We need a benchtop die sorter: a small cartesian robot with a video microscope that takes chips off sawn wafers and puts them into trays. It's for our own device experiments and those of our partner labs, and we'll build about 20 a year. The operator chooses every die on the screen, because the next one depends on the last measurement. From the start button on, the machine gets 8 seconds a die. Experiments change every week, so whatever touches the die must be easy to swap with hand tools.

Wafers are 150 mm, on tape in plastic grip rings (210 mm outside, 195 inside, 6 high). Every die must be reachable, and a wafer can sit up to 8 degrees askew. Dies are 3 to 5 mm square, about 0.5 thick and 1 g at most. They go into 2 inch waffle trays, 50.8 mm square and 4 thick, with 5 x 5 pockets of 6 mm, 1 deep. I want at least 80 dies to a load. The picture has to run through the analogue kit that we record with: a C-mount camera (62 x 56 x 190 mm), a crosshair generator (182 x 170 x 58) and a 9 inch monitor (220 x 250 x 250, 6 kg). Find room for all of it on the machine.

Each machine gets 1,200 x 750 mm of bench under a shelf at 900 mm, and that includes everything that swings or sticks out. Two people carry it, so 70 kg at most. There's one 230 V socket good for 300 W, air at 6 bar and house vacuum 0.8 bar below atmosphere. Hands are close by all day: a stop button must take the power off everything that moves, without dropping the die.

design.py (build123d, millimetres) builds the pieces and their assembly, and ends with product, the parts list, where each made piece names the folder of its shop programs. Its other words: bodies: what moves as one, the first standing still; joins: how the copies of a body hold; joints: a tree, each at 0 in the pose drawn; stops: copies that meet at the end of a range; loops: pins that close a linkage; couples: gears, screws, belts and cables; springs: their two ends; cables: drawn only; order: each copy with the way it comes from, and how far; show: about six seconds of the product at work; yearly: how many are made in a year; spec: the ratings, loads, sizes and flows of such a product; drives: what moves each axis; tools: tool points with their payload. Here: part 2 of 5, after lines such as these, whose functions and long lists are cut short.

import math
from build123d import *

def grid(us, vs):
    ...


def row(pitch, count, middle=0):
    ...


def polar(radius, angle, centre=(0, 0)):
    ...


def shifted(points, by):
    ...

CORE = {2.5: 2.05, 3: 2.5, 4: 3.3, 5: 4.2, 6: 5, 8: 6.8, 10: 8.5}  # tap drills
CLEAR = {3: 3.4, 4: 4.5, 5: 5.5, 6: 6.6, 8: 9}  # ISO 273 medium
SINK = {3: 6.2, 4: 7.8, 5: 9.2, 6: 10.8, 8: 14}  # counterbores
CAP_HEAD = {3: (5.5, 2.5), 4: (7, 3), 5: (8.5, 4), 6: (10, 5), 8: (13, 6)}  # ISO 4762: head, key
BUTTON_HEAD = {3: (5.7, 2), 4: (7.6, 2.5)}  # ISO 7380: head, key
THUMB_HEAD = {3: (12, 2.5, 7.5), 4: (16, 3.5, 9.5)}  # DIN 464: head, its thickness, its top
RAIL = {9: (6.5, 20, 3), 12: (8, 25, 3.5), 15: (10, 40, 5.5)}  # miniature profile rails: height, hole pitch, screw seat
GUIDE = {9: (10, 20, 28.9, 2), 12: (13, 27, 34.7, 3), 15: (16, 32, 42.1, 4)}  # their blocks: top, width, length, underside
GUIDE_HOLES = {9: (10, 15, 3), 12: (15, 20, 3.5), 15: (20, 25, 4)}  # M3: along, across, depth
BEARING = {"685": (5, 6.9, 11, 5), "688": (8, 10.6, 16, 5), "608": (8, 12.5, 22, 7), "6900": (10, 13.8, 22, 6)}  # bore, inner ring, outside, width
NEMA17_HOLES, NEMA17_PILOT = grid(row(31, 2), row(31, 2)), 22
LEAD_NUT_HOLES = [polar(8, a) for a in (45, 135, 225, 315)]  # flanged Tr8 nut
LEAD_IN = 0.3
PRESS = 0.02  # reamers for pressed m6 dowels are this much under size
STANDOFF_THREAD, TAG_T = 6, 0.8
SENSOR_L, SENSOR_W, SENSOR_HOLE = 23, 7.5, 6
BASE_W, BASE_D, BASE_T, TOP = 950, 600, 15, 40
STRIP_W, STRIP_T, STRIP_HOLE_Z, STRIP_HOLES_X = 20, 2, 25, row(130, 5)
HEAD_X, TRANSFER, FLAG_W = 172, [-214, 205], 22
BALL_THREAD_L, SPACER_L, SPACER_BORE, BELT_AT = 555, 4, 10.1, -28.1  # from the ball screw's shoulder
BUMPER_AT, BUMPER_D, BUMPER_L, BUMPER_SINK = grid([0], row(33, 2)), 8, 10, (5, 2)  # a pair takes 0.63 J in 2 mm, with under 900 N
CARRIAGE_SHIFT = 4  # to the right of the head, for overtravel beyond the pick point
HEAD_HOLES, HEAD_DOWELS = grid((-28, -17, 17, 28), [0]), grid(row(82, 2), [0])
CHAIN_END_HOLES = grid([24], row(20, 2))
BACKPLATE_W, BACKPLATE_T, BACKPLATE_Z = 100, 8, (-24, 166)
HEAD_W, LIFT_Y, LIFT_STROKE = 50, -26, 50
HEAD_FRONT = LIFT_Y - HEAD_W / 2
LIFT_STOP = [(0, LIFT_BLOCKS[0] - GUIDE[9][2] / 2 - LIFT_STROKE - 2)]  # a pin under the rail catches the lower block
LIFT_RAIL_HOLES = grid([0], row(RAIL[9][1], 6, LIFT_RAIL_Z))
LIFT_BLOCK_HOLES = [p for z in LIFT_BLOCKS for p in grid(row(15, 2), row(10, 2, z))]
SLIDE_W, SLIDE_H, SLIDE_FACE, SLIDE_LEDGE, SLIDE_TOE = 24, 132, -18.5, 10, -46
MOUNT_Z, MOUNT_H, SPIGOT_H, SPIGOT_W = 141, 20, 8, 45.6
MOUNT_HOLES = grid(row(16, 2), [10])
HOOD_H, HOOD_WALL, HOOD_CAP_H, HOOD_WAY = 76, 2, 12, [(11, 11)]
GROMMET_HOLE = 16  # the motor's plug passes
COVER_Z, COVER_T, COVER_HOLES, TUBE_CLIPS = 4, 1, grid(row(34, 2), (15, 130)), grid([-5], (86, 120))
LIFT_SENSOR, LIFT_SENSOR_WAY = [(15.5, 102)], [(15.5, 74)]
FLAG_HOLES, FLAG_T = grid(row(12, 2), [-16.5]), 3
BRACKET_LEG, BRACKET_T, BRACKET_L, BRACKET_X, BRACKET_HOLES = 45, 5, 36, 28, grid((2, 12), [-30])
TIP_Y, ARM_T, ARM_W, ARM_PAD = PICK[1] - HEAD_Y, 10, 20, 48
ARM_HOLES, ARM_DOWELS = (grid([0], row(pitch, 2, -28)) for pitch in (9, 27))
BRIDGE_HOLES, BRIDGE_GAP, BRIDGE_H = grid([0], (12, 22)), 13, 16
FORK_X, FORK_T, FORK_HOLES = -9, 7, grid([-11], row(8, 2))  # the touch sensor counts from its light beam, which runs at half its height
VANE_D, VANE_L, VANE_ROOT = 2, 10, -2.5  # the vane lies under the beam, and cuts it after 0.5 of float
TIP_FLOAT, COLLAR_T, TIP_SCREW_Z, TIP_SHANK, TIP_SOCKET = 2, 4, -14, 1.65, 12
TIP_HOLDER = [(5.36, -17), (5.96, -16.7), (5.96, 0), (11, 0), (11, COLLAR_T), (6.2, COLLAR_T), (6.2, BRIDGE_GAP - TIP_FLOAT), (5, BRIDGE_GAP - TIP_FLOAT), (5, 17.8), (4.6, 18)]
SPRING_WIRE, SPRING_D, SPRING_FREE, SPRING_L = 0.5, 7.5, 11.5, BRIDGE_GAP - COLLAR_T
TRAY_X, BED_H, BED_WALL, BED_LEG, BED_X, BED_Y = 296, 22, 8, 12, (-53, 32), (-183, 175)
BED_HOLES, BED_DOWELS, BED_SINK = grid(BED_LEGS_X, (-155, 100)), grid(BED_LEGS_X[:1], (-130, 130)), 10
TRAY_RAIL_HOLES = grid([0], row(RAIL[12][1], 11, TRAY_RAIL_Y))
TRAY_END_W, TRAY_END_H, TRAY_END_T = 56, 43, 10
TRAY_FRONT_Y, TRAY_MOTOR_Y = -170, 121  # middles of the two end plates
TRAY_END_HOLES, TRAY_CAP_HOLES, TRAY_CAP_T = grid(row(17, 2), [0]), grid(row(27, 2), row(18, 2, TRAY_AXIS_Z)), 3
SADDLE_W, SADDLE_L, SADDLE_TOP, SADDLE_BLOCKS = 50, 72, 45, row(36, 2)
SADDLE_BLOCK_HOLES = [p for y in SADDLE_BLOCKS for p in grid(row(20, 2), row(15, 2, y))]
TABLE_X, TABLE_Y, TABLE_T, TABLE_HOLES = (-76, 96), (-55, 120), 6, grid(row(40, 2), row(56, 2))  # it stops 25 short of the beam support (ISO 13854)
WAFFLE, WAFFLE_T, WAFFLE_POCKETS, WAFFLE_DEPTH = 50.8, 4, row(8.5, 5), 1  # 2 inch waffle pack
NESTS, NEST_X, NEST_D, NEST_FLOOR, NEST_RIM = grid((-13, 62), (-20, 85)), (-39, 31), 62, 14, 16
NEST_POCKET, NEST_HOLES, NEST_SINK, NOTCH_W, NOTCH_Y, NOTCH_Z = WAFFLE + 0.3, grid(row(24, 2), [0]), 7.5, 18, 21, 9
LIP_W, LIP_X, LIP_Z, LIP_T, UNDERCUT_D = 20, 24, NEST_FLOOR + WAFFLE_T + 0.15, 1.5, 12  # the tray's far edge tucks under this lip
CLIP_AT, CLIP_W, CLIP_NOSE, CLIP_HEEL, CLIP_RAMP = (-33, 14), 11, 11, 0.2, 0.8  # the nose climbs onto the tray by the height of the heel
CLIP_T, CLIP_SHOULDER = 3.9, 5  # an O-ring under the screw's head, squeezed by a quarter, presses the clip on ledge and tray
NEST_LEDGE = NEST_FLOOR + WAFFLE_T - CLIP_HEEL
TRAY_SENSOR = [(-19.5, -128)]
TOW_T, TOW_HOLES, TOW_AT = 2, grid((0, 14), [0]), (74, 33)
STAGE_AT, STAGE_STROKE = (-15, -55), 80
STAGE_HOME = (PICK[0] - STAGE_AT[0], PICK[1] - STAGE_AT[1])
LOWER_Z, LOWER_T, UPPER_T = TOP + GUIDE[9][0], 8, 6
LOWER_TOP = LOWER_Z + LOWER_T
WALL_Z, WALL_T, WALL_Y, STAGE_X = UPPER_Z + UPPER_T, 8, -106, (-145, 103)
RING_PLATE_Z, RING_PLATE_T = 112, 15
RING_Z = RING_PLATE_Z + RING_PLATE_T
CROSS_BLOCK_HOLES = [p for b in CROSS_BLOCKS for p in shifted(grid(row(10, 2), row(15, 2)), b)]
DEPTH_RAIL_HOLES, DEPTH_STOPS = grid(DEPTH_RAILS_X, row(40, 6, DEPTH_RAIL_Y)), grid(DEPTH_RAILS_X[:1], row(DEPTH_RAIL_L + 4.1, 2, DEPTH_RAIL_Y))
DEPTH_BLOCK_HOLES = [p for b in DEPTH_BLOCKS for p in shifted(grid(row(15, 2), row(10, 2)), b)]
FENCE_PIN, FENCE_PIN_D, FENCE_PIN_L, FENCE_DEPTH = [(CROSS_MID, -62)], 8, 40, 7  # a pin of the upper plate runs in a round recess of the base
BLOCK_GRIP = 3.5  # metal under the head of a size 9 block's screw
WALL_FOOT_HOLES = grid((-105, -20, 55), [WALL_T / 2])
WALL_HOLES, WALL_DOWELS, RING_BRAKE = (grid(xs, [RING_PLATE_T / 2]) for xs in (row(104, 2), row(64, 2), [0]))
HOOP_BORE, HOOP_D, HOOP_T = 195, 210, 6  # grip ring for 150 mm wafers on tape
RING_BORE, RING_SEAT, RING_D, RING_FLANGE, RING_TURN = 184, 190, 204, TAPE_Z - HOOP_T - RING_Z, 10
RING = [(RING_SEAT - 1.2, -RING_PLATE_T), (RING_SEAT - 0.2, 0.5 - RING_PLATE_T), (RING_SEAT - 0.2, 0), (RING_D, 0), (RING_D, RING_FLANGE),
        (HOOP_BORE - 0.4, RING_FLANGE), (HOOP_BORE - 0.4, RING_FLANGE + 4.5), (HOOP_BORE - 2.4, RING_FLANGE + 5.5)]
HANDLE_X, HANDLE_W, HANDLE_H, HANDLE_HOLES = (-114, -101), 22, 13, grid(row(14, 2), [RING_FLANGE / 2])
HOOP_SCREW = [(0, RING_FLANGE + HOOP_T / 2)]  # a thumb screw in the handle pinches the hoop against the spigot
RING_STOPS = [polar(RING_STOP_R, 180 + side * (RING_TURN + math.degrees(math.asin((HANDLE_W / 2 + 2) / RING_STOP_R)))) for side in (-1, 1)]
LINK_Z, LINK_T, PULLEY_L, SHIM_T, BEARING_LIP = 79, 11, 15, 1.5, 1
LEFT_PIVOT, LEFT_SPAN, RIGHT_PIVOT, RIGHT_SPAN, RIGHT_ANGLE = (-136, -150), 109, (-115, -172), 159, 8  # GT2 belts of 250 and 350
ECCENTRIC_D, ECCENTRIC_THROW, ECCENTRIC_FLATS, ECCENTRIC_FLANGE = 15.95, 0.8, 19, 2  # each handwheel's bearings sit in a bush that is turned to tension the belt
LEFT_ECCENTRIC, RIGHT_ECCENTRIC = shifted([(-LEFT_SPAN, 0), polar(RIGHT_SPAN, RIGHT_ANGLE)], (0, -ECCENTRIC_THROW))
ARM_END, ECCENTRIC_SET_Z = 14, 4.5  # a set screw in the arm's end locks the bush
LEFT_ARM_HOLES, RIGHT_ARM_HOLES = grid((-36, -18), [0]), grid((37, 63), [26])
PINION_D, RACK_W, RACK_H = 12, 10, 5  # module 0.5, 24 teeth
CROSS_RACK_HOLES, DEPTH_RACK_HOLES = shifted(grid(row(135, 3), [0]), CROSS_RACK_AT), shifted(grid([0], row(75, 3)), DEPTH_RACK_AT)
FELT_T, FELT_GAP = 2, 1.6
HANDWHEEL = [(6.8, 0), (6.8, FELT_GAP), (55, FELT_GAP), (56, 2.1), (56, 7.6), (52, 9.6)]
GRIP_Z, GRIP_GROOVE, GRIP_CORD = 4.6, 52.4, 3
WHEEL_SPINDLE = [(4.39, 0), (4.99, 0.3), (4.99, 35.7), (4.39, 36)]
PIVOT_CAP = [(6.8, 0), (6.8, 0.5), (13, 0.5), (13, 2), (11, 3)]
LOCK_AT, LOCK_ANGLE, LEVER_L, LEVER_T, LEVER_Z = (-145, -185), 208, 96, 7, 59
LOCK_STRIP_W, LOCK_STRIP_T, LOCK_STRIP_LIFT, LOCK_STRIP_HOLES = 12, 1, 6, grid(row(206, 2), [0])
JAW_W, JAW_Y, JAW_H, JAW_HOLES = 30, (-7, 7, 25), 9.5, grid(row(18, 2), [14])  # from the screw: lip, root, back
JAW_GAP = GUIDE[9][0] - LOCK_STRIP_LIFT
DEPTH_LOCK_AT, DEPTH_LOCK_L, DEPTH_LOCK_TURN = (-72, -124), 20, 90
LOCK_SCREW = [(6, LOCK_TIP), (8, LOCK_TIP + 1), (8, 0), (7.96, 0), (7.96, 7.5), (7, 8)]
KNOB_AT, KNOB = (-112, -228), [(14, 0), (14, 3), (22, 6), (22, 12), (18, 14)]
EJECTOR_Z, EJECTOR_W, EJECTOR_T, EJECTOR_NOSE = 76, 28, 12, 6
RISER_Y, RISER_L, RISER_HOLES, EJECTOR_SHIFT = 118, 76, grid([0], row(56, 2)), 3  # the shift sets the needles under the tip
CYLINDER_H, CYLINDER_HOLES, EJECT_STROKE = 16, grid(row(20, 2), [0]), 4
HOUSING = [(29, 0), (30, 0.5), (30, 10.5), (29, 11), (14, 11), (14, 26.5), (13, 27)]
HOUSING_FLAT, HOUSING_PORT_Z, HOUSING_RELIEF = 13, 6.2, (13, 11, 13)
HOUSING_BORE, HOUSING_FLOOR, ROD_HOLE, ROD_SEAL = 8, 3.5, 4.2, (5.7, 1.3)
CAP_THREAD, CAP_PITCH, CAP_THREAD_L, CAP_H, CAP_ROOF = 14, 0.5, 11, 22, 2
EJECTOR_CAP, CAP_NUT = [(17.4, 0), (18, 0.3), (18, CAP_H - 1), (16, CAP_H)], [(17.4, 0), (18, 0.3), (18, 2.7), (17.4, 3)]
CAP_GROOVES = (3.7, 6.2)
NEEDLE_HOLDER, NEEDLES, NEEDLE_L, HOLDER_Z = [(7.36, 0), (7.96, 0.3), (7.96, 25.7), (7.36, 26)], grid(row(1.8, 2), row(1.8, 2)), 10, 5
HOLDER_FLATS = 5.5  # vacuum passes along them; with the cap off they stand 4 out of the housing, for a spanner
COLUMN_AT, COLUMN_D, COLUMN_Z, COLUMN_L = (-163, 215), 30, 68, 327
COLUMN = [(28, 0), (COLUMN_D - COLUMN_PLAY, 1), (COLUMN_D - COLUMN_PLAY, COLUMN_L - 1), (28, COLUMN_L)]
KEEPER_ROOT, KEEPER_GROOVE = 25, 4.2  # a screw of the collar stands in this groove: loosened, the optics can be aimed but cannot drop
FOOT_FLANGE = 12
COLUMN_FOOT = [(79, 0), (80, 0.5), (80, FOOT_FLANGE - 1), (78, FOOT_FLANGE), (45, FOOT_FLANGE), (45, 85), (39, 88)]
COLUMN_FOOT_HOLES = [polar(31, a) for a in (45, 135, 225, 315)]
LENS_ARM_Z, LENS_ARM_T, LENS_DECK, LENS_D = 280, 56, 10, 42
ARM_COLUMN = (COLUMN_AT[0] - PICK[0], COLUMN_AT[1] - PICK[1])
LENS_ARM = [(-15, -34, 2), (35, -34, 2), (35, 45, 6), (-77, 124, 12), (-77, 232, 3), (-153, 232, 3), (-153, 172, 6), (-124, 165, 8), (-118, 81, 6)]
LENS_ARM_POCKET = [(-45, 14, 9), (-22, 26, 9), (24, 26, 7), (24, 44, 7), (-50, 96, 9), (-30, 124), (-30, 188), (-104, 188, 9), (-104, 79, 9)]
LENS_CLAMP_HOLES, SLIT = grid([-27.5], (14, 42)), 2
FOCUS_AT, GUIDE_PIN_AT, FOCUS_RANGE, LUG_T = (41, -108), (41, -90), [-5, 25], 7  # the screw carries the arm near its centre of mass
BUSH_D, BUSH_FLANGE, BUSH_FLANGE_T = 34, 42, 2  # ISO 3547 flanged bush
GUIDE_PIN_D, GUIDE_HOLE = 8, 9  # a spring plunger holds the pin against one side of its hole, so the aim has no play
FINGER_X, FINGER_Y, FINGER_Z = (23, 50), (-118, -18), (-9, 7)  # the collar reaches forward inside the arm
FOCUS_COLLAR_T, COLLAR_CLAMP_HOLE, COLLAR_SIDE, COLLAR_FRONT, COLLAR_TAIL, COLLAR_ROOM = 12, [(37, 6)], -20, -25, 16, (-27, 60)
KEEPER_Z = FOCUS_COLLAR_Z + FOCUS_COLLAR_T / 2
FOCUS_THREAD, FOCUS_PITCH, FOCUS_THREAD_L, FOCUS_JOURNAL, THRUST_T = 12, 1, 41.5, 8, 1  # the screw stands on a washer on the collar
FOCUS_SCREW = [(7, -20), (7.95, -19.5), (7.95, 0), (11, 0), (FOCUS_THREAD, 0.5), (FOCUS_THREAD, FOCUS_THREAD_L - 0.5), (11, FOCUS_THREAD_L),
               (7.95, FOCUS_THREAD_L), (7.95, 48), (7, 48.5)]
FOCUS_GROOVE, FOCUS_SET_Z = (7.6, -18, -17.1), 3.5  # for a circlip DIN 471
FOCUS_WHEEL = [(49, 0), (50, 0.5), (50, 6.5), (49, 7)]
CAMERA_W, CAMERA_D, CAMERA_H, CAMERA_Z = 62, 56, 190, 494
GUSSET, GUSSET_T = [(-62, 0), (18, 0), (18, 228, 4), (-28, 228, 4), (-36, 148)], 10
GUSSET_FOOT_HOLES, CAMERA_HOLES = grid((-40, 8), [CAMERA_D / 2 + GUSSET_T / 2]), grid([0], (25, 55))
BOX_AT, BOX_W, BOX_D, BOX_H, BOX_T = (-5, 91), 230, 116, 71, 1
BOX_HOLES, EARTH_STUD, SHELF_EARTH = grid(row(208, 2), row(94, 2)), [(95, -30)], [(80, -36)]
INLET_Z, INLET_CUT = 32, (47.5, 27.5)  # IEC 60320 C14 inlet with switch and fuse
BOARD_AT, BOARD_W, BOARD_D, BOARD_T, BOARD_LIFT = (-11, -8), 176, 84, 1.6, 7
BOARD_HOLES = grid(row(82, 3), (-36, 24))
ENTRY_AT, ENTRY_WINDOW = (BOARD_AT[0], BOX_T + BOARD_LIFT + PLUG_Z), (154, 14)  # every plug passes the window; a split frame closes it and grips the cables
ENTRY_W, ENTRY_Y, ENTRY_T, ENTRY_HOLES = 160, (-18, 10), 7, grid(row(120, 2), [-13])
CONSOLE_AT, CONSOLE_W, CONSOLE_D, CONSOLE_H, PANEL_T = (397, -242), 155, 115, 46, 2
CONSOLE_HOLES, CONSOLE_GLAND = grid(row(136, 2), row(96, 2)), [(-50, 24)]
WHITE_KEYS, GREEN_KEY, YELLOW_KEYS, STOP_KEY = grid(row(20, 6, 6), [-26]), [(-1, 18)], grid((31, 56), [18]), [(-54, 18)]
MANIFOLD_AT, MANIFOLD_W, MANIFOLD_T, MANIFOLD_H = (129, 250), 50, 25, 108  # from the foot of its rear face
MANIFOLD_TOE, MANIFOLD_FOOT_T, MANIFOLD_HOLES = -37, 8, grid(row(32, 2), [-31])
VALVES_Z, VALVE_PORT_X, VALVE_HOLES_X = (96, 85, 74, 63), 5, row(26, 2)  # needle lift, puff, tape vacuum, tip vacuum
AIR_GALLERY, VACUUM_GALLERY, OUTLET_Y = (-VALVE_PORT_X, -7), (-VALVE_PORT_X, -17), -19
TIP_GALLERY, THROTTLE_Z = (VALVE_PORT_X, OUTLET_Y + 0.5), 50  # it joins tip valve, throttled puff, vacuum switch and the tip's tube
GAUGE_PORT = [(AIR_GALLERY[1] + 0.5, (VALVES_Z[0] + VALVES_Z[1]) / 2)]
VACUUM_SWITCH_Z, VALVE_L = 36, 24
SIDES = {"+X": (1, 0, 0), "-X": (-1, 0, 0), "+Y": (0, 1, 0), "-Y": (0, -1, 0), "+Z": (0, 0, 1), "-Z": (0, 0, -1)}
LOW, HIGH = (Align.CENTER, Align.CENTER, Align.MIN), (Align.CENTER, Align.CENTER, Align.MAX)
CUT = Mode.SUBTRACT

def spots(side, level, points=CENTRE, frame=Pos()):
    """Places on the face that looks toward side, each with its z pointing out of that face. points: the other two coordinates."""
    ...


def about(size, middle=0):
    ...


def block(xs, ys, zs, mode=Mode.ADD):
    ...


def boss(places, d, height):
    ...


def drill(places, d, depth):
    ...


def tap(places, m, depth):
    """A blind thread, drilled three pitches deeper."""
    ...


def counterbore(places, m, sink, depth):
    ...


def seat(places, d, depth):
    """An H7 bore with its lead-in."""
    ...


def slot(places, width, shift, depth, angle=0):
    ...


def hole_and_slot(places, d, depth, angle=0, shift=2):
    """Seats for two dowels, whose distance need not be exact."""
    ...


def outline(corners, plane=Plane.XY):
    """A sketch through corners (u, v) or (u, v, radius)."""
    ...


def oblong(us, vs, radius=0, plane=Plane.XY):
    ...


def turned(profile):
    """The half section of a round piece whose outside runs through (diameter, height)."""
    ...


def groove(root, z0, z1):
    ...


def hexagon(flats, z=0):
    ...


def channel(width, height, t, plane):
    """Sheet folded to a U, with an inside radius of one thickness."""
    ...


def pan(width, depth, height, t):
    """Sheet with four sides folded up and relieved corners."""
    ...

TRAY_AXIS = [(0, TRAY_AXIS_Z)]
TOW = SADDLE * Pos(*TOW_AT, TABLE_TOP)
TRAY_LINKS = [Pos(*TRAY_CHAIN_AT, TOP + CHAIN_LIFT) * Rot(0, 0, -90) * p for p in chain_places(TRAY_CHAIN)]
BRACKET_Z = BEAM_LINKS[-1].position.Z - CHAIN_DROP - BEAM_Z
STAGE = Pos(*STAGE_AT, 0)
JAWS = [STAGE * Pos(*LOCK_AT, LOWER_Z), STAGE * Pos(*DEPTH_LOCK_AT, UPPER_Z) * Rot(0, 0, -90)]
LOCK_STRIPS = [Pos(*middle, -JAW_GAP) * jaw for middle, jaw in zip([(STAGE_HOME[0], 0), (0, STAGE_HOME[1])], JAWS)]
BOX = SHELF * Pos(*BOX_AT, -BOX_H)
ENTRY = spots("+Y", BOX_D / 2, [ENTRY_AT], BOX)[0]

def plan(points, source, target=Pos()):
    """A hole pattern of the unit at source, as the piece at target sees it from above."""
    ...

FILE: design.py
# ==== Pickup head

def make_backplate():
    with BuildPart() as part:
        extrude(oblong(about(BACKPLATE_W), BACKPLATE_Z, 2, Plane.XZ), -BACKPLATE_T)
        counterbore(spots("-Y", 0, HEAD_HOLES), 5, 5, BACKPLATE_T)
        hole_and_slot(spots("+Y", BACKPLATE_T, shifted(HEAD_DOWELS[::-1], (CARRIAGE_SHIFT, 0))), 4, BACKPLATE_T)  # the hole places the head, the slot squares it
        chamfer(part.edges(Select.LAST).group_by(Axis.Y)[-1], LEAD_IN)
        seat(spots("-Y", 0, LIFT_STOP), 4 - PRESS, BACKPLATE_T)
        drill(spots("-Y", 0, LIFT_RAIL_HOLES + COVER_HOLES + shifted(LIFT_SENSOR, (0, -SENSOR_HOLE))), 3, BACKPLATE_T)
        drill(spots("-Y", 0, shifted(BRACKET_HOLES, (BRACKET_X, BRACKET_Z))), 4, BACKPLATE_T)
        drill(spots("-Y", 0, shifted(MOUNT_HOLES, (0, MOUNT_Z))), CLEAR[4], BACKPLATE_T)
        counterbore(spots("-Y", 0, FLAG_HOLES), 3, 3, BACKPLATE_T)
        drill(spots("-Y", 0, LIFT_SENSOR_WAY), 12, BACKPLATE_T)  # the sensor passes on its lead
    return part.part


def make_sensor_flag():
    with BuildPart() as part:
        extrude(oblong(about(FLAG_W), (-37, -12), 2, Plane.XZ), -FLAG_T)
        block(about(FLAG_W), (FLAG_T - 1.3, FLAG_T), about(8, -STRIP_HOLE_Z), CUT)  # the heads of the cover screws pass here
        drill(spots("-Y", 0, FLAG_HOLES), 3, FLAG_T)
    return part.part


def make_lift_slide():
    back = -GUIDE[9][0]
    with BuildPart() as part:
        block(about(SLIDE_W), (SLIDE_FACE, back), (0, SLIDE_H))
        block(about(SLIDE_W), (LIFT_Y - 12, back), (SLIDE_H - SLIDE_LEDGE, SLIDE_H))
        block(about(SLIDE_W), (SLIDE_TOE, back), (0, SLIDE_LEDGE))
        counterbore(spots("-Y", SLIDE_FACE, LIFT_BLOCK_HOLES), 3, 1, back - SLIDE_FACE)
        drill(spots("+Z", SLIDE_H, [(0, LIFT_Y)]), 10.5, SLIDE_LEDGE)
        drill(spots("+Z", SLIDE_H, shifted(LEAD_NUT_HOLES, (0, LIFT_Y))), 3, SLIDE_LEDGE)
        drill(spots("-Z", 0, ARM_HOLES), 4, SLIDE_LEDGE)
        seat(spots("-Z", 0, ARM_DOWELS), 4 - PRESS, 6)
    return part.part


def hood_screw_spots(width, z, frame=Pos()):
    return spots("-X", -width / 2, [(0, z)], frame) + spots("+X", width / 2, [(0, z)], frame)


def make_motor_mount():
    top = MOUNT_H + SPIGOT_H
    with BuildPart() as part:
        block(about(HEAD_W), (-HEAD_W / 2, -LIFT_Y), (0, MOUNT_H))
        extrude(oblong(about(SPIGOT_W), about(SPIGOT_W), 2), top)
        drill(spots("+Z", top), 10.5, top)
        seat(spots("+Z", top), NEMA17_PILOT, 2.5)
        counterbore(spots("-Z", 0, NEMA17_HOLES), 3, 7, top)
        tap(spots("+Y", -LIFT_Y, MOUNT_HOLES), 4, 10)
        tap(hood_screw_spots(SPIGOT_W, MOUNT_H + SPIGOT_H / 2), 3, 7)
    return part.part


def make_motor_hood():
    with BuildPart() as part:
        block(about(HEAD_W), about(HEAD_W), (0, HOOD_H))
        block(about(HEAD_W - 2 * HOOD_WALL), about(HEAD_W - 2 * HOOD_WALL), (0, HOOD_H), CUT)
        drill(hood_screw_spots(HEAD_W, SPIGOT_H / 2) + hood_screw_spots(HEAD_W, HOOD_H - SPIGOT_H / 2), CLEAR[3], HOOD_WALL)
    return part.part


def make_hood_cap():
    with BuildPart() as part:
        block(about(HEAD_W), about(HEAD_W), (0, HOOD_CAP_H))
        extrude(oblong(about(SPIGOT_W), about(SPIGOT_W), 2), -SPIGOT_H)
        drill(spots("-Z", -SPIGOT_H, HOOD_WAY), GROMMET_HOLE + 4, SPIGOT_H + HOOD_CAP_H - BOX_T)
        drill(spots("+Z", HOOD_CAP_H, HOOD_WAY), GROMMET_HOLE, BOX_T)
        tap(hood_screw_spots(SPIGOT_W, -SPIGOT_H / 2), 3, 7)
    return part.part


def make_head_cover():
    with BuildPart() as part:
        extrude(channel(HEAD_W, -HEAD_FRONT - 0.5, COVER_T, Plane.XY.offset(COVER_Z)), MOUNT_Z - COVER_Z - 0.5)
        drill(spots("-Y", 0, COVER_HOLES), CLEAR[3], COVER_T)
    return part.part


def make_pickup_arm():
    root, a, b = -TIP_Y - GUIDE[9][0], ARM_W / 2, ARM_PAD / 2
    with BuildPart() as part:
        extrude(outline([(-8, -12, 3), (8, -12, 3), (b, -8, 3), (b, 28, 3), (a, 42, 8), (a, root), (-a, root), (-a, 42, 8), (-b, 28, 3), (-b, -8, 3)]), -ARM_T)
        seat(spots("+Z", 0), 9, ARM_T)
        drill(spots("+Z", 0, BRIDGE_HOLES + shifted(FORK_HOLES, (FORK_X, 0))), 3, ARM_T)
        counterbore(spots("-Z", -ARM_T, shifted(ARM_HOLES, (0, -TIP_Y))), 4, 4, ARM_T)
        hole_and_slot(spots("+Z", 0, shifted(ARM_DOWELS[::-1], (0, -TIP_Y))), 4, ARM_T, 90)
    return part.part


def make_tip_bridge():
    with BuildPart() as part:
        block(about(13), (-7, 27), (0, BRIDGE_H))
        block(about(13), (-7, 4.6), (0, BRIDGE_GAP), CUT)  # this face keeps the holder from turning
        drill(spots("+Z", BRIDGE_H), 5.3, BRIDGE_H)
        counterbore(spots("+Z", BRIDGE_H, BRIDGE_HOLES), 3, 3.5, BRIDGE_H)
    return part.part


def make_tip_holder():
    bottom, top = TIP_HOLDER[0][1], TIP_HOLDER[-1][1]
    with BuildPart() as part:
        revolve(turned(TIP_HOLDER), Axis.Z)
        block(about(12), (4.5, 6), (0, COLLAR_T), CUT)
        drill(spots("+Z", top), CORE[3], 24)
        drill(spots("+Z", top), 3, 4)
        drill(spots("-Z", bottom), TIP_SHANK, TIP_SOCKET)  # 1/16 inch tip shank
        drill(spots("-Y", -3, [(0, TIP_SCREW_Z)]), 2.5, 6)
        drill(spots("-X", VANE_ROOT - VANE_L, [(0, COLLAR_T / 2)]), VANE_D, VANE_L)
    return part.part


def make_tip_spring():
    with BuildPart() as part:
        Cylinder(SPRING_D / 2, SPRING_L, align=LOW)
        drill(spots("-Z", 0), SPRING_D - 2 * SPRING_WIRE, SPRING_L)
    return part.part


# ==== Tray axis

def make_tray_bed():
    with BuildPart() as part:
        block(BED_X, BED_Y, (-BED_H, 0))
        block((BED_X[0] + BED_LEG, BED_X[1] - BED_LEG), BED_Y, (-BED_H, -BED_WALL), CUT)
        drill(spots("+Z", 0, TRAY_RAIL_HOLES + shifted(TRAY_SENSOR, (0, SENSOR_HOLE))), 3, BED_WALL)
        drill(spots("+Z", 0, [p for y in (TRAY_FRONT_Y, TRAY_MOTOR_Y) for p in shifted(TRAY_END_HOLES, (0, y))]), CLEAR[4], BED_WALL)
        counterbore(spots("+Z", 0, BED_HOLES), 4, BED_SINK, BED_H)
        hole_and_slot(spots("-Z", -BED_H, BED_DOWELS), 6, 8, 90)
    return part.part


def tray_end():
    block(about(TRAY_END_W), about(TRAY_END_T), (0, TRAY_END_H))
    tap(spots("-Z", 0, TRAY_END_HOLES), 4, 7.5)


def make_tray_end_block():
    with BuildPart() as part:
        tray_end()
        drill(spots("-Y", -TRAY_END_T / 2, TRAY_AXIS), 13, TRAY_END_T)
        seat(spots("-Y", -TRAY_END_T / 2, TRAY_AXIS), 16, 6)
        drill(spots("-Y", -TRAY_END_T / 2, TRAY_CAP_HOLES), 4, TRAY_END_T)
    return part.part


def make_tray_end_cap():
    with BuildPart() as part:
        extrude(oblong(about(TRAY_END_W), (0.5, TRAY_END_H), 1.5, Plane.XZ), TRAY_CAP_T)
        drill(spots("+Y", 0, TRAY_CAP_HOLES), CLEAR[4], TRAY_CAP_T)
    return part.part


def make_tray_motor_plate():
    with BuildPart() as part:
        tray_end()
        seat(spots("+Y", TRAY_END_T / 2, TRAY_AXIS), NEMA17_PILOT, TRAY_END_T)
        counterbore(spots("-Y", -TRAY_END_T / 2, shifted(NEMA17_HOLES, TRAY_AXIS[0])), 3, 4, TRAY_END_T)
    return part.part


def make_tray_saddle():
    floor = GUIDE[12][0]
    with BuildPart() as part:
        block(about(SADDLE_W), about(SADDLE_L), (floor, SADDLE_TOP))
        drill(spots("+Y", SADDLE_L / 2, TRAY_AXIS), 10.5, SADDLE_L)
        tap(spots("+Y", SADDLE_L / 2, shifted(LEAD_NUT_HOLES, TRAY_AXIS[0])), 3, 5.5)
        counterbore(spots("+Z", SADDLE_TOP, SADDLE_BLOCK_HOLES), 3, 10, SADDLE_TOP - floor)
        tap(spots("+Z", SADDLE_TOP, TABLE_HOLES), 3, 9)
    return part.part


def make_tray_table():
    with BuildPart() as part:
        extrude(oblong(TABLE_X, TABLE_Y, 3), TABLE_T)
        counterbore(spots("+Z", TABLE_T, TABLE_HOLES), 3, 3.2, TABLE_T)
        drill(spots("+Z", TABLE_T, [p for n in NESTS for p in shifted(NEST_HOLES, n)] + shifted(TOW_HOLES, TOW_AT)), 3, TABLE_T)
    return part.part


def make_tray_nest():
    (left, right), wall, a = NEST_X, NEST_POCKET / 2, LIP_W / 2
    lip = [(LIP_X, a - 3, 2), (wall, a - 1, 3), (wall, a + 2), (right, a + 2, 2)]
    with BuildPart() as part:
        extrude(oblong(NEST_X, about(NEST_D), 3), NEST_LEDGE)
        block((-wall, right), about(NEST_D), (NEST_RIM, NEST_LEDGE), CUT)
        extrude(oblong(about(NEST_POCKET), about(NEST_POCKET), 2.3, Plane.XY.offset(NEST_FLOOR)), WAFFLE_T, mode=CUT)
        extrude(outline([(x, -y, *r) for x, y, *r in lip] + lip[::-1]), LIP_Z + LIP_T)
        block((0, wall), about(2 * LIP_W), (NEST_FLOOR, LIP_Z), CUT)
        for ys in ((NOTCH_Y, NEST_D), (-NEST_D, -NOTCH_Y)):  # finger notches
            extrude(oblong(about(NOTCH_W), ys, 5.5, Plane.XY.offset(NOTCH_Z)), NEST_RIM, mode=CUT)
        counterbore(spots("+Z", NEST_FLOOR, NEST_HOLES), 3, NEST_SINK, NEST_FLOOR)
        tap(spots("+Z", NEST_LEDGE, [CLIP_AT]), 3, 8)
    return part.part


def make_tray_clip():
    with BuildPart() as part:
        extrude(oblong((-CLIP_W / 2, CLIP_NOSE), about(CLIP_W), 5), CLIP_T)  # a quarter turn frees the tray
        chamfer(part.faces().sort_by(Axis.Z)[0].edges(), CLIP_RAMP)
        block((-3, CLIP_NOSE), about(CLIP_W), (0, CLIP_HEEL), CUT)
        drill(spots("-Z", 0), 4.15, CLIP_T)
    return part.part


def make_tow_plate():
    with BuildPart() as part:
        extrude(oblong((-7, 80), (-8, 14), 3), TOW_T)
        drill(spots("-Z", 0, TOW_HOLES + plan(CHAIN_END_HOLES, TRAY_LINKS[-1], TOW)), CLEAR[3], TOW_T)
    return part.part


# ==== Wafer stage

def make_lower_plate():
    edge = [(118, -130, 3), (118, 122, 3), (-145, 122, 3), (-145, -138, 5), (-180, -138, 4), (-180, -162, 4), (-157, -197, 6),
            (-124, -197, 5), (-124, -239, 10), (-98, -239, 10), (-98, -168, 5), (-62, -168, 3), (-62, -130, 5)]
    pin_x, pin_y = FENCE_PIN[0]
    with BuildPart() as part:
        extrude(outline(edge), LOWER_T)
        extrude(oblong((-60, 50), (-55, 65), 12), LOWER_T, mode=CUT)
        slot(spots("+Z", LOWER_T, [(pin_x, pin_y + STAGE_HOME[1])]), FENCE_PIN_D + 4, 2 * STAGE_STROKE, LOWER_T, 90)
        counterbore(spots("+Z", LOWER_T, plan(JAW_HOLES, JAWS[0], STAGE)), 4, 4, LOWER_T)
        counterbore(spots("+Z", LOWER_T, CROSS_BLOCK_HOLES), 3, LOWER_T - BLOCK_GRIP, LOWER_T)
        drill(spots("+Z", LOWER_T, DEPTH_RAIL_HOLES + DEPTH_RACK_HOLES + plan(LOCK_STRIP_HOLES, LOCK_STRIPS[1], STAGE) + shifted(LEFT_ARM_HOLES, LEFT_PIVOT) + [KNOB_AT]), 3, LOWER_T)
        drill(spots("+Z", LOWER_T, [LEFT_PIVOT]), PINION_D + 2, LOWER_T)
        drill(spots("+Z", LOWER_T, [LOCK_AT]), 8, LOWER_T)
        seat(spots("+Z", LOWER_T, DEPTH_STOPS), 4 - PRESS, LOWER_T)
    return part.part


def make_upper_plate():
    left, right = STAGE_X
    with BuildPart() as part:
        extrude(outline([(right, WALL_Y, 2), (right, -34, 3), (left, -34, 3), (left, WALL_Y, 2), (-86, WALL_Y, 4), (-86, -152, 3), (-44, -152, 3), (-44, WALL_Y, 4)]), UPPER_T)
        counterbore(spots("+Z", UPPER_T, DEPTH_BLOCK_HOLES), 3, UPPER_T - BLOCK_GRIP, UPPER_T)
        drill(spots("+Z", UPPER_T, shifted(WALL_FOOT_HOLES, (0, WALL_Y))), CLEAR[4], UPPER_T)
        drill(spots("+Z", UPPER_T, shifted(RIGHT_ARM_HOLES, RIGHT_PIVOT)), 3, UPPER_T)
        drill(spots("+Z", UPPER_T, plan(JAW_HOLES, JAWS[1], STAGE)), CLEAR[4], UPPER_T)
        drill(spots("+Z", UPPER_T, [DEPTH_LOCK_AT]), 4, UPPER_T)
        seat(spots("+Z", UPPER_T, FENCE_PIN), FENCE_PIN_D - PRESS, UPPER_T)
    return part.part


def make_stage_wall():
    plate = (0, RING_PLATE_Z - WALL_Z)
    with BuildPart() as part:
        block(STAGE_X, (0, WALL_T), (0, RING_Z - WALL_Z))
        counterbore(spots("-Y", 0, shifted(WALL_HOLES, plate)), 4, 4, WALL_T)
        hole_and_slot(spots("+Y", WALL_T, shifted(WALL_DOWELS, plate)), 4, WALL_T)
        drill(spots("-Y", 0, shifted(RING_BRAKE, plate)), 6, WALL_T)
        tap(spots("-Z", 0, WALL_FOOT_HOLES), 4, 8)
    return part.part


def make_ring_plate():
    (left, right), front = STAGE_X, WALL_Y + WALL_T
    with BuildPart() as part:
        extrude(outline([(left, front), (right, front), (right, 104, 20), (-100, 104, 20), (left, 70, 20)]), RING_PLATE_T)
        seat(spots("+Z", RING_PLATE_T), RING_SEAT, RING_PLATE_T)
        seat(spots("+Z", RING_PLATE_T, RING_STOPS), 4 - PRESS, 7)
        tap(spots("-Y", front, WALL_HOLES), 4, 10)
        seat(spots("-Y", front, WALL_DOWELS), 4 - PRESS, 5)
        drill(spots("-Y", front, RING_BRAKE), CLEAR[6], 5)
    return part.part


def make_stage_ring():
    top = RING[-1][1]
    with BuildPart() as part:
        revolve(turned(RING), Axis.Z)
        drill(spots("+Z", top), RING_BORE, top + RING_PLATE_T)
        block((-RING_D, HANDLE_X[1]), about(RING_D), (0, RING_FLANGE), CUT)
        drill(spots("-X", HANDLE_X[1], HANDLE_HOLES), 3, 12)
    return part.part


def make_ring_handle():
    outer, inner = HANDLE_X
    with BuildPart() as part:
        extrude(oblong(about(HANDLE_W), (0.2, HANDLE_H), 1, Plane.YZ.offset(outer)), inner - outer)
        block((-HOOP_D / 2 - 2, inner), about(HANDLE_W), (RING_FLANGE - 0.2, HANDLE_H), CUT)
        drill(spots("-X", outer, HANDLE_HOLES), 3.2, inner - outer)
        drill(spots("-X", outer, HOOP_SCREW), 3, inner - outer)
    return part.part


def bearing_pair(at=(0, 0)):
    seat(spots("+Z", LINK_T, [at]), BEARING["685"][2] + 0.05, LINK_T - BEARING_LIP)  # play for the retaining compound
    drill(spots("+Z", LINK_T, [at]), 9.5, LINK_T)


def eccentric_seat(at, side):
    (x, y), way = at, SIDES[side][0]
    block(about(2 * ARM_END, x), about(100, y), (LINK_T - ECCENTRIC_FLANGE, LINK_T), CUT)
    seat(spots("+Z", LINK_T - ECCENTRIC_FLANGE, [at]), round(ECCENTRIC_D), LINK_T)
    drill(spots(side, x + way * ARM_END, [(y, ECCENTRIC_SET_Z)]), 3, ARM_END)


def make_eccentric_bush():
    under = LINK_T - ECCENTRIC_FLANGE
    with BuildPart() as part:
        Cylinder(ECCENTRIC_D / 2, under, align=LOW)
        extrude(hexagon(ECCENTRIC_FLATS, under), ECCENTRIC_FLANGE)
        bearing_pair((0, ECCENTRIC_THROW))
    return part.part


def make_left_arm():
    end, (front, rear) = LEFT_ECCENTRIC[0] - ARM_END, about(22, LEFT_ECCENTRIC[1])
    with BuildPart() as part:
        extrude(outline([(9, -9, 8.5), (9, 9, 8.5), (-80, 9, 20), (-92, rear, 20), (end, rear, 8), (end, front, 8), (-92, front, 20), (-80, -9, 20)]), LINK_T)
        bearing_pair()
        eccentric_seat(LEFT_ECCENTRIC, "-X")
        counterbore(spots("+Z", LINK_T, LEFT_ARM_HOLES), 3, 3.5, LINK_T)
    return part.part


def make_right_arm():
    end = RIGHT_ECCENTRIC[0] + ARM_END
    with BuildPart() as part:
        extrude(outline([(-9, -9, 8), (end, -6, 10), (end, 32, 8), (-9, 32, 8)]), LINK_T)
        bearing_pair()
        eccentric_seat(RIGHT_ECCENTRIC, "+X")
        counterbore(spots("+Z", LINK_T, RIGHT_ARM_HOLES), 3, 5.5, LINK_T)
    return part.part


def make_left_post():
    with BuildPart() as part:
        extrude(oblong((-42, -12), about(7), 2), LOWER_TOP - LINK_Z)  # it stands between the two runs of the belt
        drill(spots("+Z", 0, LEFT_ARM_HOLES), CLEAR[3], LINK_Z - LOWER_TOP)
    return part.part


def make_right_packer():
    with BuildPart() as part:
        extrude(oblong((29, 71), (20, 32), 3), WALL_Z - LINK_Z)
        drill(spots("+Z", 0, RIGHT_ARM_HOLES), CLEAR[3], LINK_Z - WALL_Z)
    return part.part


def make_handwheel():
    top = HANDWHEEL[-1][1]
    with BuildPart() as part:
        revolve(turned(HANDWHEEL), Axis.Z)
        revolve(groove(GRIP_GROOVE, *about(GRIP_CORD, GRIP_Z)), Axis.Z, mode=CUT)
        seat(spots("+Z", top), 5, top)
        drill(spots("+X", 28, [(0, GRIP_Z)]), 3.4, 19)
        drill(spots("+X", 28, [(0, GRIP_Z)]), 3, 28)
    return part.part


def make_wheel_spindle():
    with BuildPart() as part:
        revolve(turned(WHEEL_SPINDLE), Axis.Z)
        for flat in ((0, 7), (28, 36)):
            block((2, 3), about(6), flat, CUT)
    return part.part


def make_drag_ring():
    with BuildPart() as part:
        Cylinder(9, FELT_T, align=LOW)
        drill(spots("-Z", 0), 12, FELT_T)
    return part.part


def make_pivot_cap():
    with BuildPart() as part:
        revolve(turned(PIVOT_CAP), Axis.Z)
        drill(spots("-Z", 0), CLEAR[3], PIVOT_CAP[-1][1])
    return part.part


def make_lock_lever():
    with BuildPart() as part:
        extrude(outline([(-10, -11, 8), (LEVER_L + 7, -7, 6), (LEVER_L + 7, 7, 6), (-10, 11, 8)]), LEVER_T)
        seat(spots("+Z", LEVER_T), 8, LEVER_T)
        seat(spots("+Z", LEVER_T, [(LEVER_L - 4, 0)]), 4 - PRESS, LEVER_T)
        drill(spots("-X", -10, [(0, LEVER_T / 2)]), 4, 10)  # the set screw sets the angle at which the lock bites
    return part.part


def make_lock_screw():
    with BuildPart() as part:
        revolve(turned(LOCK_SCREW), Axis.Z)
    return part.part


def make_lock_jaw():
    lip, root, back = JAW_Y
    with BuildPart() as part:
        extrude(oblong(about(JAW_W), (lip, back), 2), -JAW_H)
        block(about(JAW_W), (lip, root), (-JAW_GAP, 0), CUT)
        drill(spots("+Z", 0, JAW_HOLES), 4, JAW_H)
    return part.part


def make_lock_strip():
    with BuildPart() as part:
        extrude(oblong(about(2 * LOCK_STRIP_HOLES[1][0] + LOCK_STRIP_W), about(LOCK_STRIP_W), 3), LOCK_STRIP_T)
        drill(spots("-Z", 0, LOCK_STRIP_HOLES), CLEAR[3], LOCK_STRIP_T)
    return part.part


def make_stage_knob():
    with BuildPart() as part:
        revolve(turned(KNOB), Axis.Z)
        drill(spots("-Z", 0), CLEAR[3], KNOB[-1][1])
    return part.part


# ==== Ejector

def make_ejector_riser():
    with BuildPart() as part:
        block(about(EJECTOR_W), about(RISER_L), (0, EJECTOR_Z - TOP))
        drill(spots("-Z", 0, RISER_HOLES), CLEAR[5], EJECTOR_Z - TOP)
    return part.part


def make_ejector_arm():
    with BuildPart() as part:
        extrude(oblong(about(EJECTOR_W), (-10, RISER_Y + RISER_L / 2), 2), EJECTOR_T)
        block(about(EJECTOR_W), (-10, 34), (EJECTOR_NOSE, EJECTOR_T), CUT)
        counterbore(spots("-Z", 0, CYLINDER_HOLES), 3, 3.2, EJECTOR_NOSE)
        for width, depth in ((CLEAR[5], EJECTOR_T), (SINK[5], 6)):
            with BuildSketch(Plane.XY.offset(EJECTOR_T)):
                with Locations(*shifted(RISER_HOLES, (0, RISER_Y))):
                    SlotCenterToCenter(EJECTOR_SHIFT, width, rotation=90)
            extrude(amount=-depth, mode=CUT)
    return part.part

def make_ejector_housing():
    top, port = HOUSING[-1][1], spots("+Y", HOUSING_FLAT, [(0, HOUSING_PORT_Z)])
    with BuildPart() as part:
        revolve(turned(HOUSING), Axis.Z)
        revolve(groove(*HOUSING_RELIEF), Axis.Z, mode=CUT)
        block(about(30), (HOUSING_FLAT, 16), (0, 11), CUT)
        seat(spots("+Z", top), HOUSING_BORE, top - HOUSING_FLOOR)
        drill(spots("-Z", 0), ROD_HOLE, HOUSING_FLOOR)
        drill(spots("-Z", 0), *ROD_SEAL)
        drill(port, CORE[5], HOUSING_FLAT)
        drill(port, 5, 5.5)
        drill(spots("-Z", 0, CYLINDER_HOLES), 3, 11)
    return part.part


def make_ejector_cap():
    with BuildPart() as part:
        revolve(turned(EJECTOR_CAP), Axis.Z)
        drill(spots("-Z", 0), CAP_THREAD - CAP_PITCH, CAP_H - CAP_ROOF)
        drill(spots("-Z", 0), CAP_THREAD, CAP_THREAD_L)
        drill(spots("+Z", CAP_H), ROD_HOLE, CAP_ROOF)
        for radius in CAP_GROOVES:
            revolve(oblong(about(1.6, radius), (CAP_H - 0.3, CAP_H), plane=Plane.XZ), Axis.Z, mode=CUT)
            drill(spots("+Z", CAP_H, [polar(radius, a) for a in range(0, 360, 90)]), 0.8, CAP_ROOF)
    return part.part


def make_cap_nut():
    with BuildPart() as part:
        revolve(turned(CAP_NUT), Axis.Z)
        drill(spots("-Z", 0), CAP_THREAD, CAP_NUT[-1][1])
    return part.part


def make_needle_holder():
    top = NEEDLE_HOLDER[-1][1]
    with BuildPart() as part:
        revolve(turned(NEEDLE_HOLDER), Axis.Z)
        block(about(10), about(HOLDER_FLATS), (0, top), Mode.INTERSECT)
        tap(spots("-Z", 0), 3, 6)
        drill(spots("+Z", top, NEEDLES), 0.75, 3)
    return part.part


# ==== Microscope

def make_column_foot():
    top = COLUMN_FOOT[-1][1]
    with BuildPart() as part:
        revolve(turned(COLUMN_FOOT), Axis.Z)
        seat(spots("+Z", top), COLUMN_D, TOP + top - COLUMN_Z)
        counterbore(spots("-Z", 0), 8, FOOT_FLANGE, COLUMN_Z - TOP)
        drill(spots("-Z", 0, COLUMN_FOOT_HOLES), CLEAR[8], FOOT_FLANGE)
    return part.part


def make_column():
    with BuildPart() as part:
        revolve(turned(COLUMN), Axis.Z)
        revolve(groove(KEEPER_ROOT, *about(KEEPER_GROOVE, KEEPER_Z - COLUMN_Z)), Axis.Z, mode=CUT)
        tap(spots("-Z", 0), 8, 17)
    return part.part


def make_lens_arm():
    side, screw = LENS_ARM[1][0], shifted([FOCUS_AT], ARM_COLUMN)
    with BuildPart() as part:
        extrude(outline(LENS_ARM), LENS_ARM_T)
        extrude(outline(LENS_ARM_POCKET), LENS_ARM_T - LENS_DECK, mode=CUT)
        seat(spots("+Z", LENS_ARM_T), LENS_D, LENS_ARM_T)
        seat(spots("-Z", 0, [ARM_COLUMN]), BUSH_D, LENS_ARM_T)
        drill(spots("+Z", LENS_ARM_T, screw), FOCUS_THREAD, LENS_DECK)  # M12 x 1
        drill(spots("-X", LENS_ARM[5][0], [(ARM_COLUMN[1], KEEPER_Z - LENS_ARM_Z)]), CLEAR[4], 10)  # way for the keeper screw
        seat(spots("+Z", LENS_ARM_T, shifted([GUIDE_PIN_AT], ARM_COLUMN)), GUIDE_PIN_D - PRESS, LENS_DECK)
        room = [ARM_COLUMN[0] + x for x in COLLAR_ROOM]
        extrude(oblong(room, (LUG_T, LENS_ARM_T - LUG_T), 6.5, Plane.XZ.offset(26 - ARM_COLUMN[1])), -60, mode=CUT)
        drill(spots("+Z", LENS_ARM_T, GUSSET_FOOT_HOLES), CLEAR[5], LENS_DECK)
        counterbore(spots("+X", side, LENS_CLAMP_HOLES), 5, side - 15, side)
        tap(spots("+X", 0, LENS_CLAMP_HOLES), 5, 11.5)
        block(about(SLIT), (-40, 0), (0, LENS_ARM_T), CUT)
    return part.part


def make_focus_collar():
    (left, right), (tip, root), (under, top) = FINGER_X, FINGER_Y, FINGER_Z
    finger = [(left, tip, 8), (right, tip, 8), (right, -82, 9), (44, -70, 9)]
    with BuildPart() as part:
        extrude(outline([(COLLAR_SIDE, 45, 3), (COLLAR_SIDE, COLLAR_FRONT, 12), (left, COLLAR_FRONT, 5.5), *finger, (44, 22, 6), (COLLAR_TAIL, 22, 7), (COLLAR_TAIL, 45, 3)]), FOCUS_COLLAR_T)
        extrude(outline([(left, root, 3), *finger, (44, root, 3)]), under)
        block((0, right), (tip, COLLAR_FRONT), (top, FOCUS_COLLAR_T), CUT)
        seat(spots("+Z", FOCUS_COLLAR_T), COLUMN_D, FOCUS_COLLAR_T)
        drill(spots("+Z", top, shifted([GUIDE_PIN_AT], ((GUIDE_PIN_D - GUIDE_HOLE) / 2, 0))), GUIDE_HOLE, top - under)
        drill(spots("+Z", top, [FOCUS_AT]), FOCUS_JOURNAL + 0.3, top - under)
        drill(spots("-X", left, [(GUIDE_PIN_AT[1], 0)]), 6, GUIDE_PIN_AT[0] - left)
        drill(spots("-X", COLLAR_SIDE, [(0, FOCUS_COLLAR_T / 2)]), 4, -COLLAR_SIDE)
        drill(spots("-X", COLLAR_SIDE, COLLAR_CLAMP_HOLE), CLEAR[5], -COLLAR_SIDE)
        drill(spots("-X", 0, COLLAR_CLAMP_HOLE), 5, COLLAR_TAIL)
        block(about(SLIT), (0, 50), (0, FOCUS_COLLAR_T), CUT)
    return part.part


def make_focus_screw():
    with BuildPart() as part:
        revolve(turned(FOCUS_SCREW), Axis.Z)
        revolve(groove(*FOCUS_GROOVE), Axis.Z, mode=CUT)
        block((3, 6), about(10), (FOCUS_THREAD_L + 1, FOCUS_SCREW[-1][1]), CUT)
    return part.part


def make_focus_wheel():
    with BuildPart() as part:
        revolve(turned(FOCUS_WHEEL), Axis.Z)
        seat(spots("-Z", 0), FOCUS_JOURNAL, FOCUS_WHEEL[-1][1])
        drill(spots("+X", 25, [(0, FOCUS_SET_Z)]), CLEAR[3], 15)
        drill(spots("+X", 25, [(0, FOCUS_SET_Z)]), 3, 25)
    return part.part


def make_camera_bracket():
    with BuildPart() as part:
        extrude(outline(GUSSET, Plane.XZ), -GUSSET_T)
        drill(spots("-Y", 0, shifted(CAMERA_HOLES, (0, CAMERA_Z - LENS_ARM_Z - LENS_ARM_T))), CLEAR[5], GUSSET_T)
        tap(spots("-Z", 0, shifted(GUSSET_FOOT_HOLES, (0, -CAMERA_D / 2))), 5, 12)
    return part.part


# ==== Controls

def make_control_box():
    with BuildPart() as part:
        pan(BOX_W, BOX_D, BOX_H - 0.5, BOX_T)
        drill(spots("-Z", 0, BOX_HOLES), CLEAR[3], BOX_T)
        drill(spots("-Z", 0, shifted(BOARD_HOLES, BOARD_AT)), 4.2, BOX_T)
        drill(spots("-Z", 0, EARTH_STUD), CLEAR[4], BOX_T)
        extrude(oblong(about(INLET_CUT[0]), about(INLET_CUT[1], INLET_Z), 1, Plane.YZ), BOX_W, mode=CUT)
        extrude(oblong(*map(about, ENTRY_WINDOW, ENTRY_AT), 3, Plane.XZ), -BOX_D, mode=CUT)
        drill(spots("+Z", 0, ENTRY_HOLES, BOX.inverse() * ENTRY), CLEAR[3], BOX_T)
        with BuildSketch(Plane.XZ):  # vents in the front and rear walls
            with Locations(*grid(row(12, 15), [51])):
                SlotOverall(18, 4, rotation=90)
        extrude(amount=BOX_D, both=True, mode=CUT)
    return part.part


def make_controller_board():
    with BuildPart() as part:
        block(about(BOARD_W), about(BOARD_D), (0, BOARD_T))
        drill(spots("-Z", 0, BOARD_HOLES), 3.2, BOARD_T)
    return part.part


def make_console_box():
    with BuildPart() as part:
        pan(CONSOLE_W, CONSOLE_D, CONSOLE_H - 0.3, BOX_T)
        drill(spots("-Z", 0, CONSOLE_HOLES), CLEAR[3], BOX_T)
        drill(spots("+Y", CONSOLE_D / 2, CONSOLE_GLAND), 12.3, BOX_T)
    return part.part


def make_console_panel():
    with BuildPart() as part:
        extrude(oblong(about(CONSOLE_W), about(CONSOLE_D), 2), -PANEL_T)
        drill(spots("+Z", 0, CONSOLE_HOLES), CLEAR[3], PANEL_T)
        drill(spots("+Z", 0, WHITE_KEYS), 12.2, PANEL_T)
        drill(spots("+Z", 0, GREEN_KEY + YELLOW_KEYS + STOP_KEY), 16.2, PANEL_T)  # IEC 60947-5-1 panel hole D16
    return part.part


def make_valve_manifold():
    with BuildPart() as part:
        block(about(MANIFOLD_W), (-MANIFOLD_T, 0), (0, MANIFOLD_H))
        block(about(MANIFOLD_W), (MANIFOLD_TOE, 0), (0, MANIFOLD_FOOT_T))
        for gallery, served in ((AIR_GALLERY, VALVES_Z[:2]), (VACUUM_GALLERY, VALVES_Z[2:])):
            drill(spots("+Z", MANIFOLD_H, [gallery]), CORE[5], MANIFOLD_H - served[-1] + 2)
            drill(spots("+Z", MANIFOLD_H, [gallery]), 5, 5.5)
            drill(spots("+Y", 0, grid([gallery[0]], served)), 2, -gallery[1])
        drill(spots("-Z", 0, [TIP_GALLERY]), CORE[6], VALVES_Z[-1] + 3)
        drill(spots("-Z", 0, [TIP_GALLERY]), 6, 8.5)
        for ports, end in ((grid([OUTLET_Y], (*VALVES_Z, THROTTLE_Z)), VALVE_PORT_X), (GAUGE_PORT, AIR_GALLERY[0])):
            drill(spots("+X", MANIFOLD_W / 2, ports), CORE[5], MANIFOLD_W / 2 - end + 3)
            drill(spots("+X", MANIFOLD_W / 2, ports), 5, 5.5)
        drill(spots("+Y", 0, grid([VALVE_PORT_X], (*VALVES_Z, VACUUM_SWITCH_Z))), 2, -OUTLET_Y)
        tap(spots("+Y", 0, grid(VALVE_HOLES_X, (*VALVES_Z, VACUUM_SWITCH_Z))), 3, 7)
        drill(spots("-Z", 0, MANIFOLD_HOLES), CLEAR[4], MANIFOLD_FOOT_T)
    return part.part


# ==== Bought pieces: fasteners and bearings

def make_screw(standard, m, length):
    with BuildPart() as part:
        boss(spots("-Z", 0), m, length)
        if standard == "ISO4762":
            (head, key), top = CAP_HEAD[m], m
            revolve(turned([(head, 0), (head, 0.9 * m), (0.9 * head, m)]), Axis.Z)
        elif standard == "ISO7380":
            (head, key), top = BUTTON_HEAD[m], 0.55 * m
            revolve(turned([(head, 0), (head, 0.1 * m), (0.8 * head, 0.4 * m), (0.5 * head, top)]), Axis.Z)
        else:
            key, top = m / 2, 0
        extrude(hexagon(key, top), -m / 2, mode=CUT)
    return part.part


def make_nut(m, flats, height):
    with BuildPart() as part:
        extrude(hexagon(flats), height)
        drill(spots("-Z", 0), m, height)
    return part.part


def make_sleeve(bore, outside, height):
    with BuildPart() as part:
        Cylinder(outside / 2, height, align=LOW)
        drill(spots("-Z", 0), bore, height)
    return part.part


def make_dowel(d, length):
    with BuildPart() as part:
        revolve(turned([(0.8 * d, 0), (d, 0.1 * d), (d, length - 0.1 * d), (0.8 * d, length)]), Axis.Z)
    return part.part


def make_standoff(length):
    with BuildPart() as part:
        extrude(hexagon(5.5), length)
        boss(spots("-Z", 0), 3, STANDOFF_THREAD)
        drill(spots("+Z", length), 3, STANDOFF_THREAD)
    return part.part


def make_shoulder_screw():
    top = CLIP_SHOULDER + 3
    with BuildPart() as part:
        revolve(turned([(3, -7), (3, -1.5), (2.2, -1.5), (2.2, 0), (4, 0), (4, CLIP_SHOULDER), (7, CLIP_SHOULDER), (7, top - 0.3), (6.4, top)]), Axis.Z)
        extrude(hexagon(2, top), -1.5, mode=CUT)
    return part.part


def make_thumb_screw(m, length):
    head, disc, top = THUMB_HEAD[m]
    with BuildPart() as part:
        revolve(turned([(0.8 * m, -length), (m, 0.1 * m - length), (m, 0), (2 * m, 0), (2 * m, top)]), Axis.Z)
        extrude(toothed(head, 2 * head, 0.8, top - disc), disc)
    return part.part


def make_column_bush():
    with BuildPart() as part:
        revolve(turned([(BUSH_D - 1, -LUG_T), (BUSH_D + 0.04, 1 - LUG_T), (BUSH_D + 0.04, 0), (BUSH_FLANGE, 0), (BUSH_FLANGE, BUSH_FLANGE_T)]), Axis.Z)
        drill(spots("+Z", BUSH_FLANGE_T), COLUMN_D, LUG_T + BUSH_FLANGE_T)
    return part.part


def make_inner_ring(size):
    bore, ring, _, width = BEARING[size]
    return make_sleeve(bore, ring, width)


def make_outer_ring(size):
    _, ring, outside, width = BEARING[size]
    return make_sleeve(ring + 0.2, outside, width)


def make_circlip():
    with BuildPart() as part:
        boss(spots("+Z", 0, [(0, -0.3)]), 10, 0.8)
        boss(spots("+Z", 0, grid(row(4.4, 2), [5])), 3.2, 0.8)  # ears for the pliers
        drill(spots("-Z", 0), 7.6, 0.8)
        drill(spots("-Z", 0, grid(row(4.4, 2), [5])), 1.2, 0.8)
        block(about(1.4), (0, 8), (0, 0.8), CUT)
    return part.part


def make_o_ring(bore, cord):
    with BuildPart() as part:
        Torus((bore + cord) / 2, cord / 2)
    return part.part


def make_levelling_foot():
    with BuildPart() as part:
        revolve(turned([(40, 0), (40, 5), (22, 10)]), Axis.Z)
        extrude(hexagon(17), 16)
        boss(spots("+Z", 16), 10, 23)
    return part.part


def make_bumper():
    with BuildPart() as part:
        Cylinder(BUMPER_D / 2, BUMPER_L, align=LOW)
    return part.part


def make_gland():
    with BuildPart() as part:
        revolve(turned([(12, -8), (12, 5.5), (16.8, 5.5), (16.8, 16), (12, 22)]), Axis.Z)
        extrude(hexagon(15), 3.5)
        drill(spots("+Z", 22), 6.5, 30)
    return part.part


# ==== Bought pieces: guides and drives

def rail_section(size, play=0):
    w, waist, h = size / 2 + play, 0.42 * size + play, RAIL[size][0]
    side = [(w, -play), (w, 0.45 * h), (waist, 0.63 * h), (w, 0.8 * h), (w, h + play)]
    return outline(side + [(-y, z) for y, z in reversed(side)], Plane.YZ)


def make_rail(size, length):
    height, pitch, floor = RAIL[size]
    holes = spots("+Z", height, grid(row(pitch, int((length - 10) // pitch) + 1), [0]))
    with BuildPart() as part:
        extrude(rail_section(size), length / 2, both=True)
        drill(holes, 3.5, height)
        drill(holes, 6, height - floor)
    return part.part


def make_guide_block(size):
    (top, width, length, under), (along, across, deep) = GUIDE[size], GUIDE_HOLES[size]
    with BuildPart() as part:
        block(about(0.64 * length), about(width), (under, top))
        block(about(length), about(width - 0.6), (under, top - 0.4))  # end caps with their wipers
        extrude(rail_section(size, 0.05), length, both=True, mode=CUT)
        drill(spots("+Z", top, grid(row(along, 2), row(across, 2))), 3, deep)
    return part.part


def make_ball_screw():
    end = BALL_THREAD_L
    with BuildPart() as part:
        revolve(turned([(7, -42), (8, -41.5), (8, -22), (10, -22), (10, 0), (12, 0), (12, end), (8, end), (8, end + 9.5), (7, end + 10)]), Axis.Z)
        revolve(groove(7.6, end + 7, end + 7.9), Axis.Z, mode=CUT)
        block((3.5, 5), about(8), (-42, -30), CUT)
    return part.part
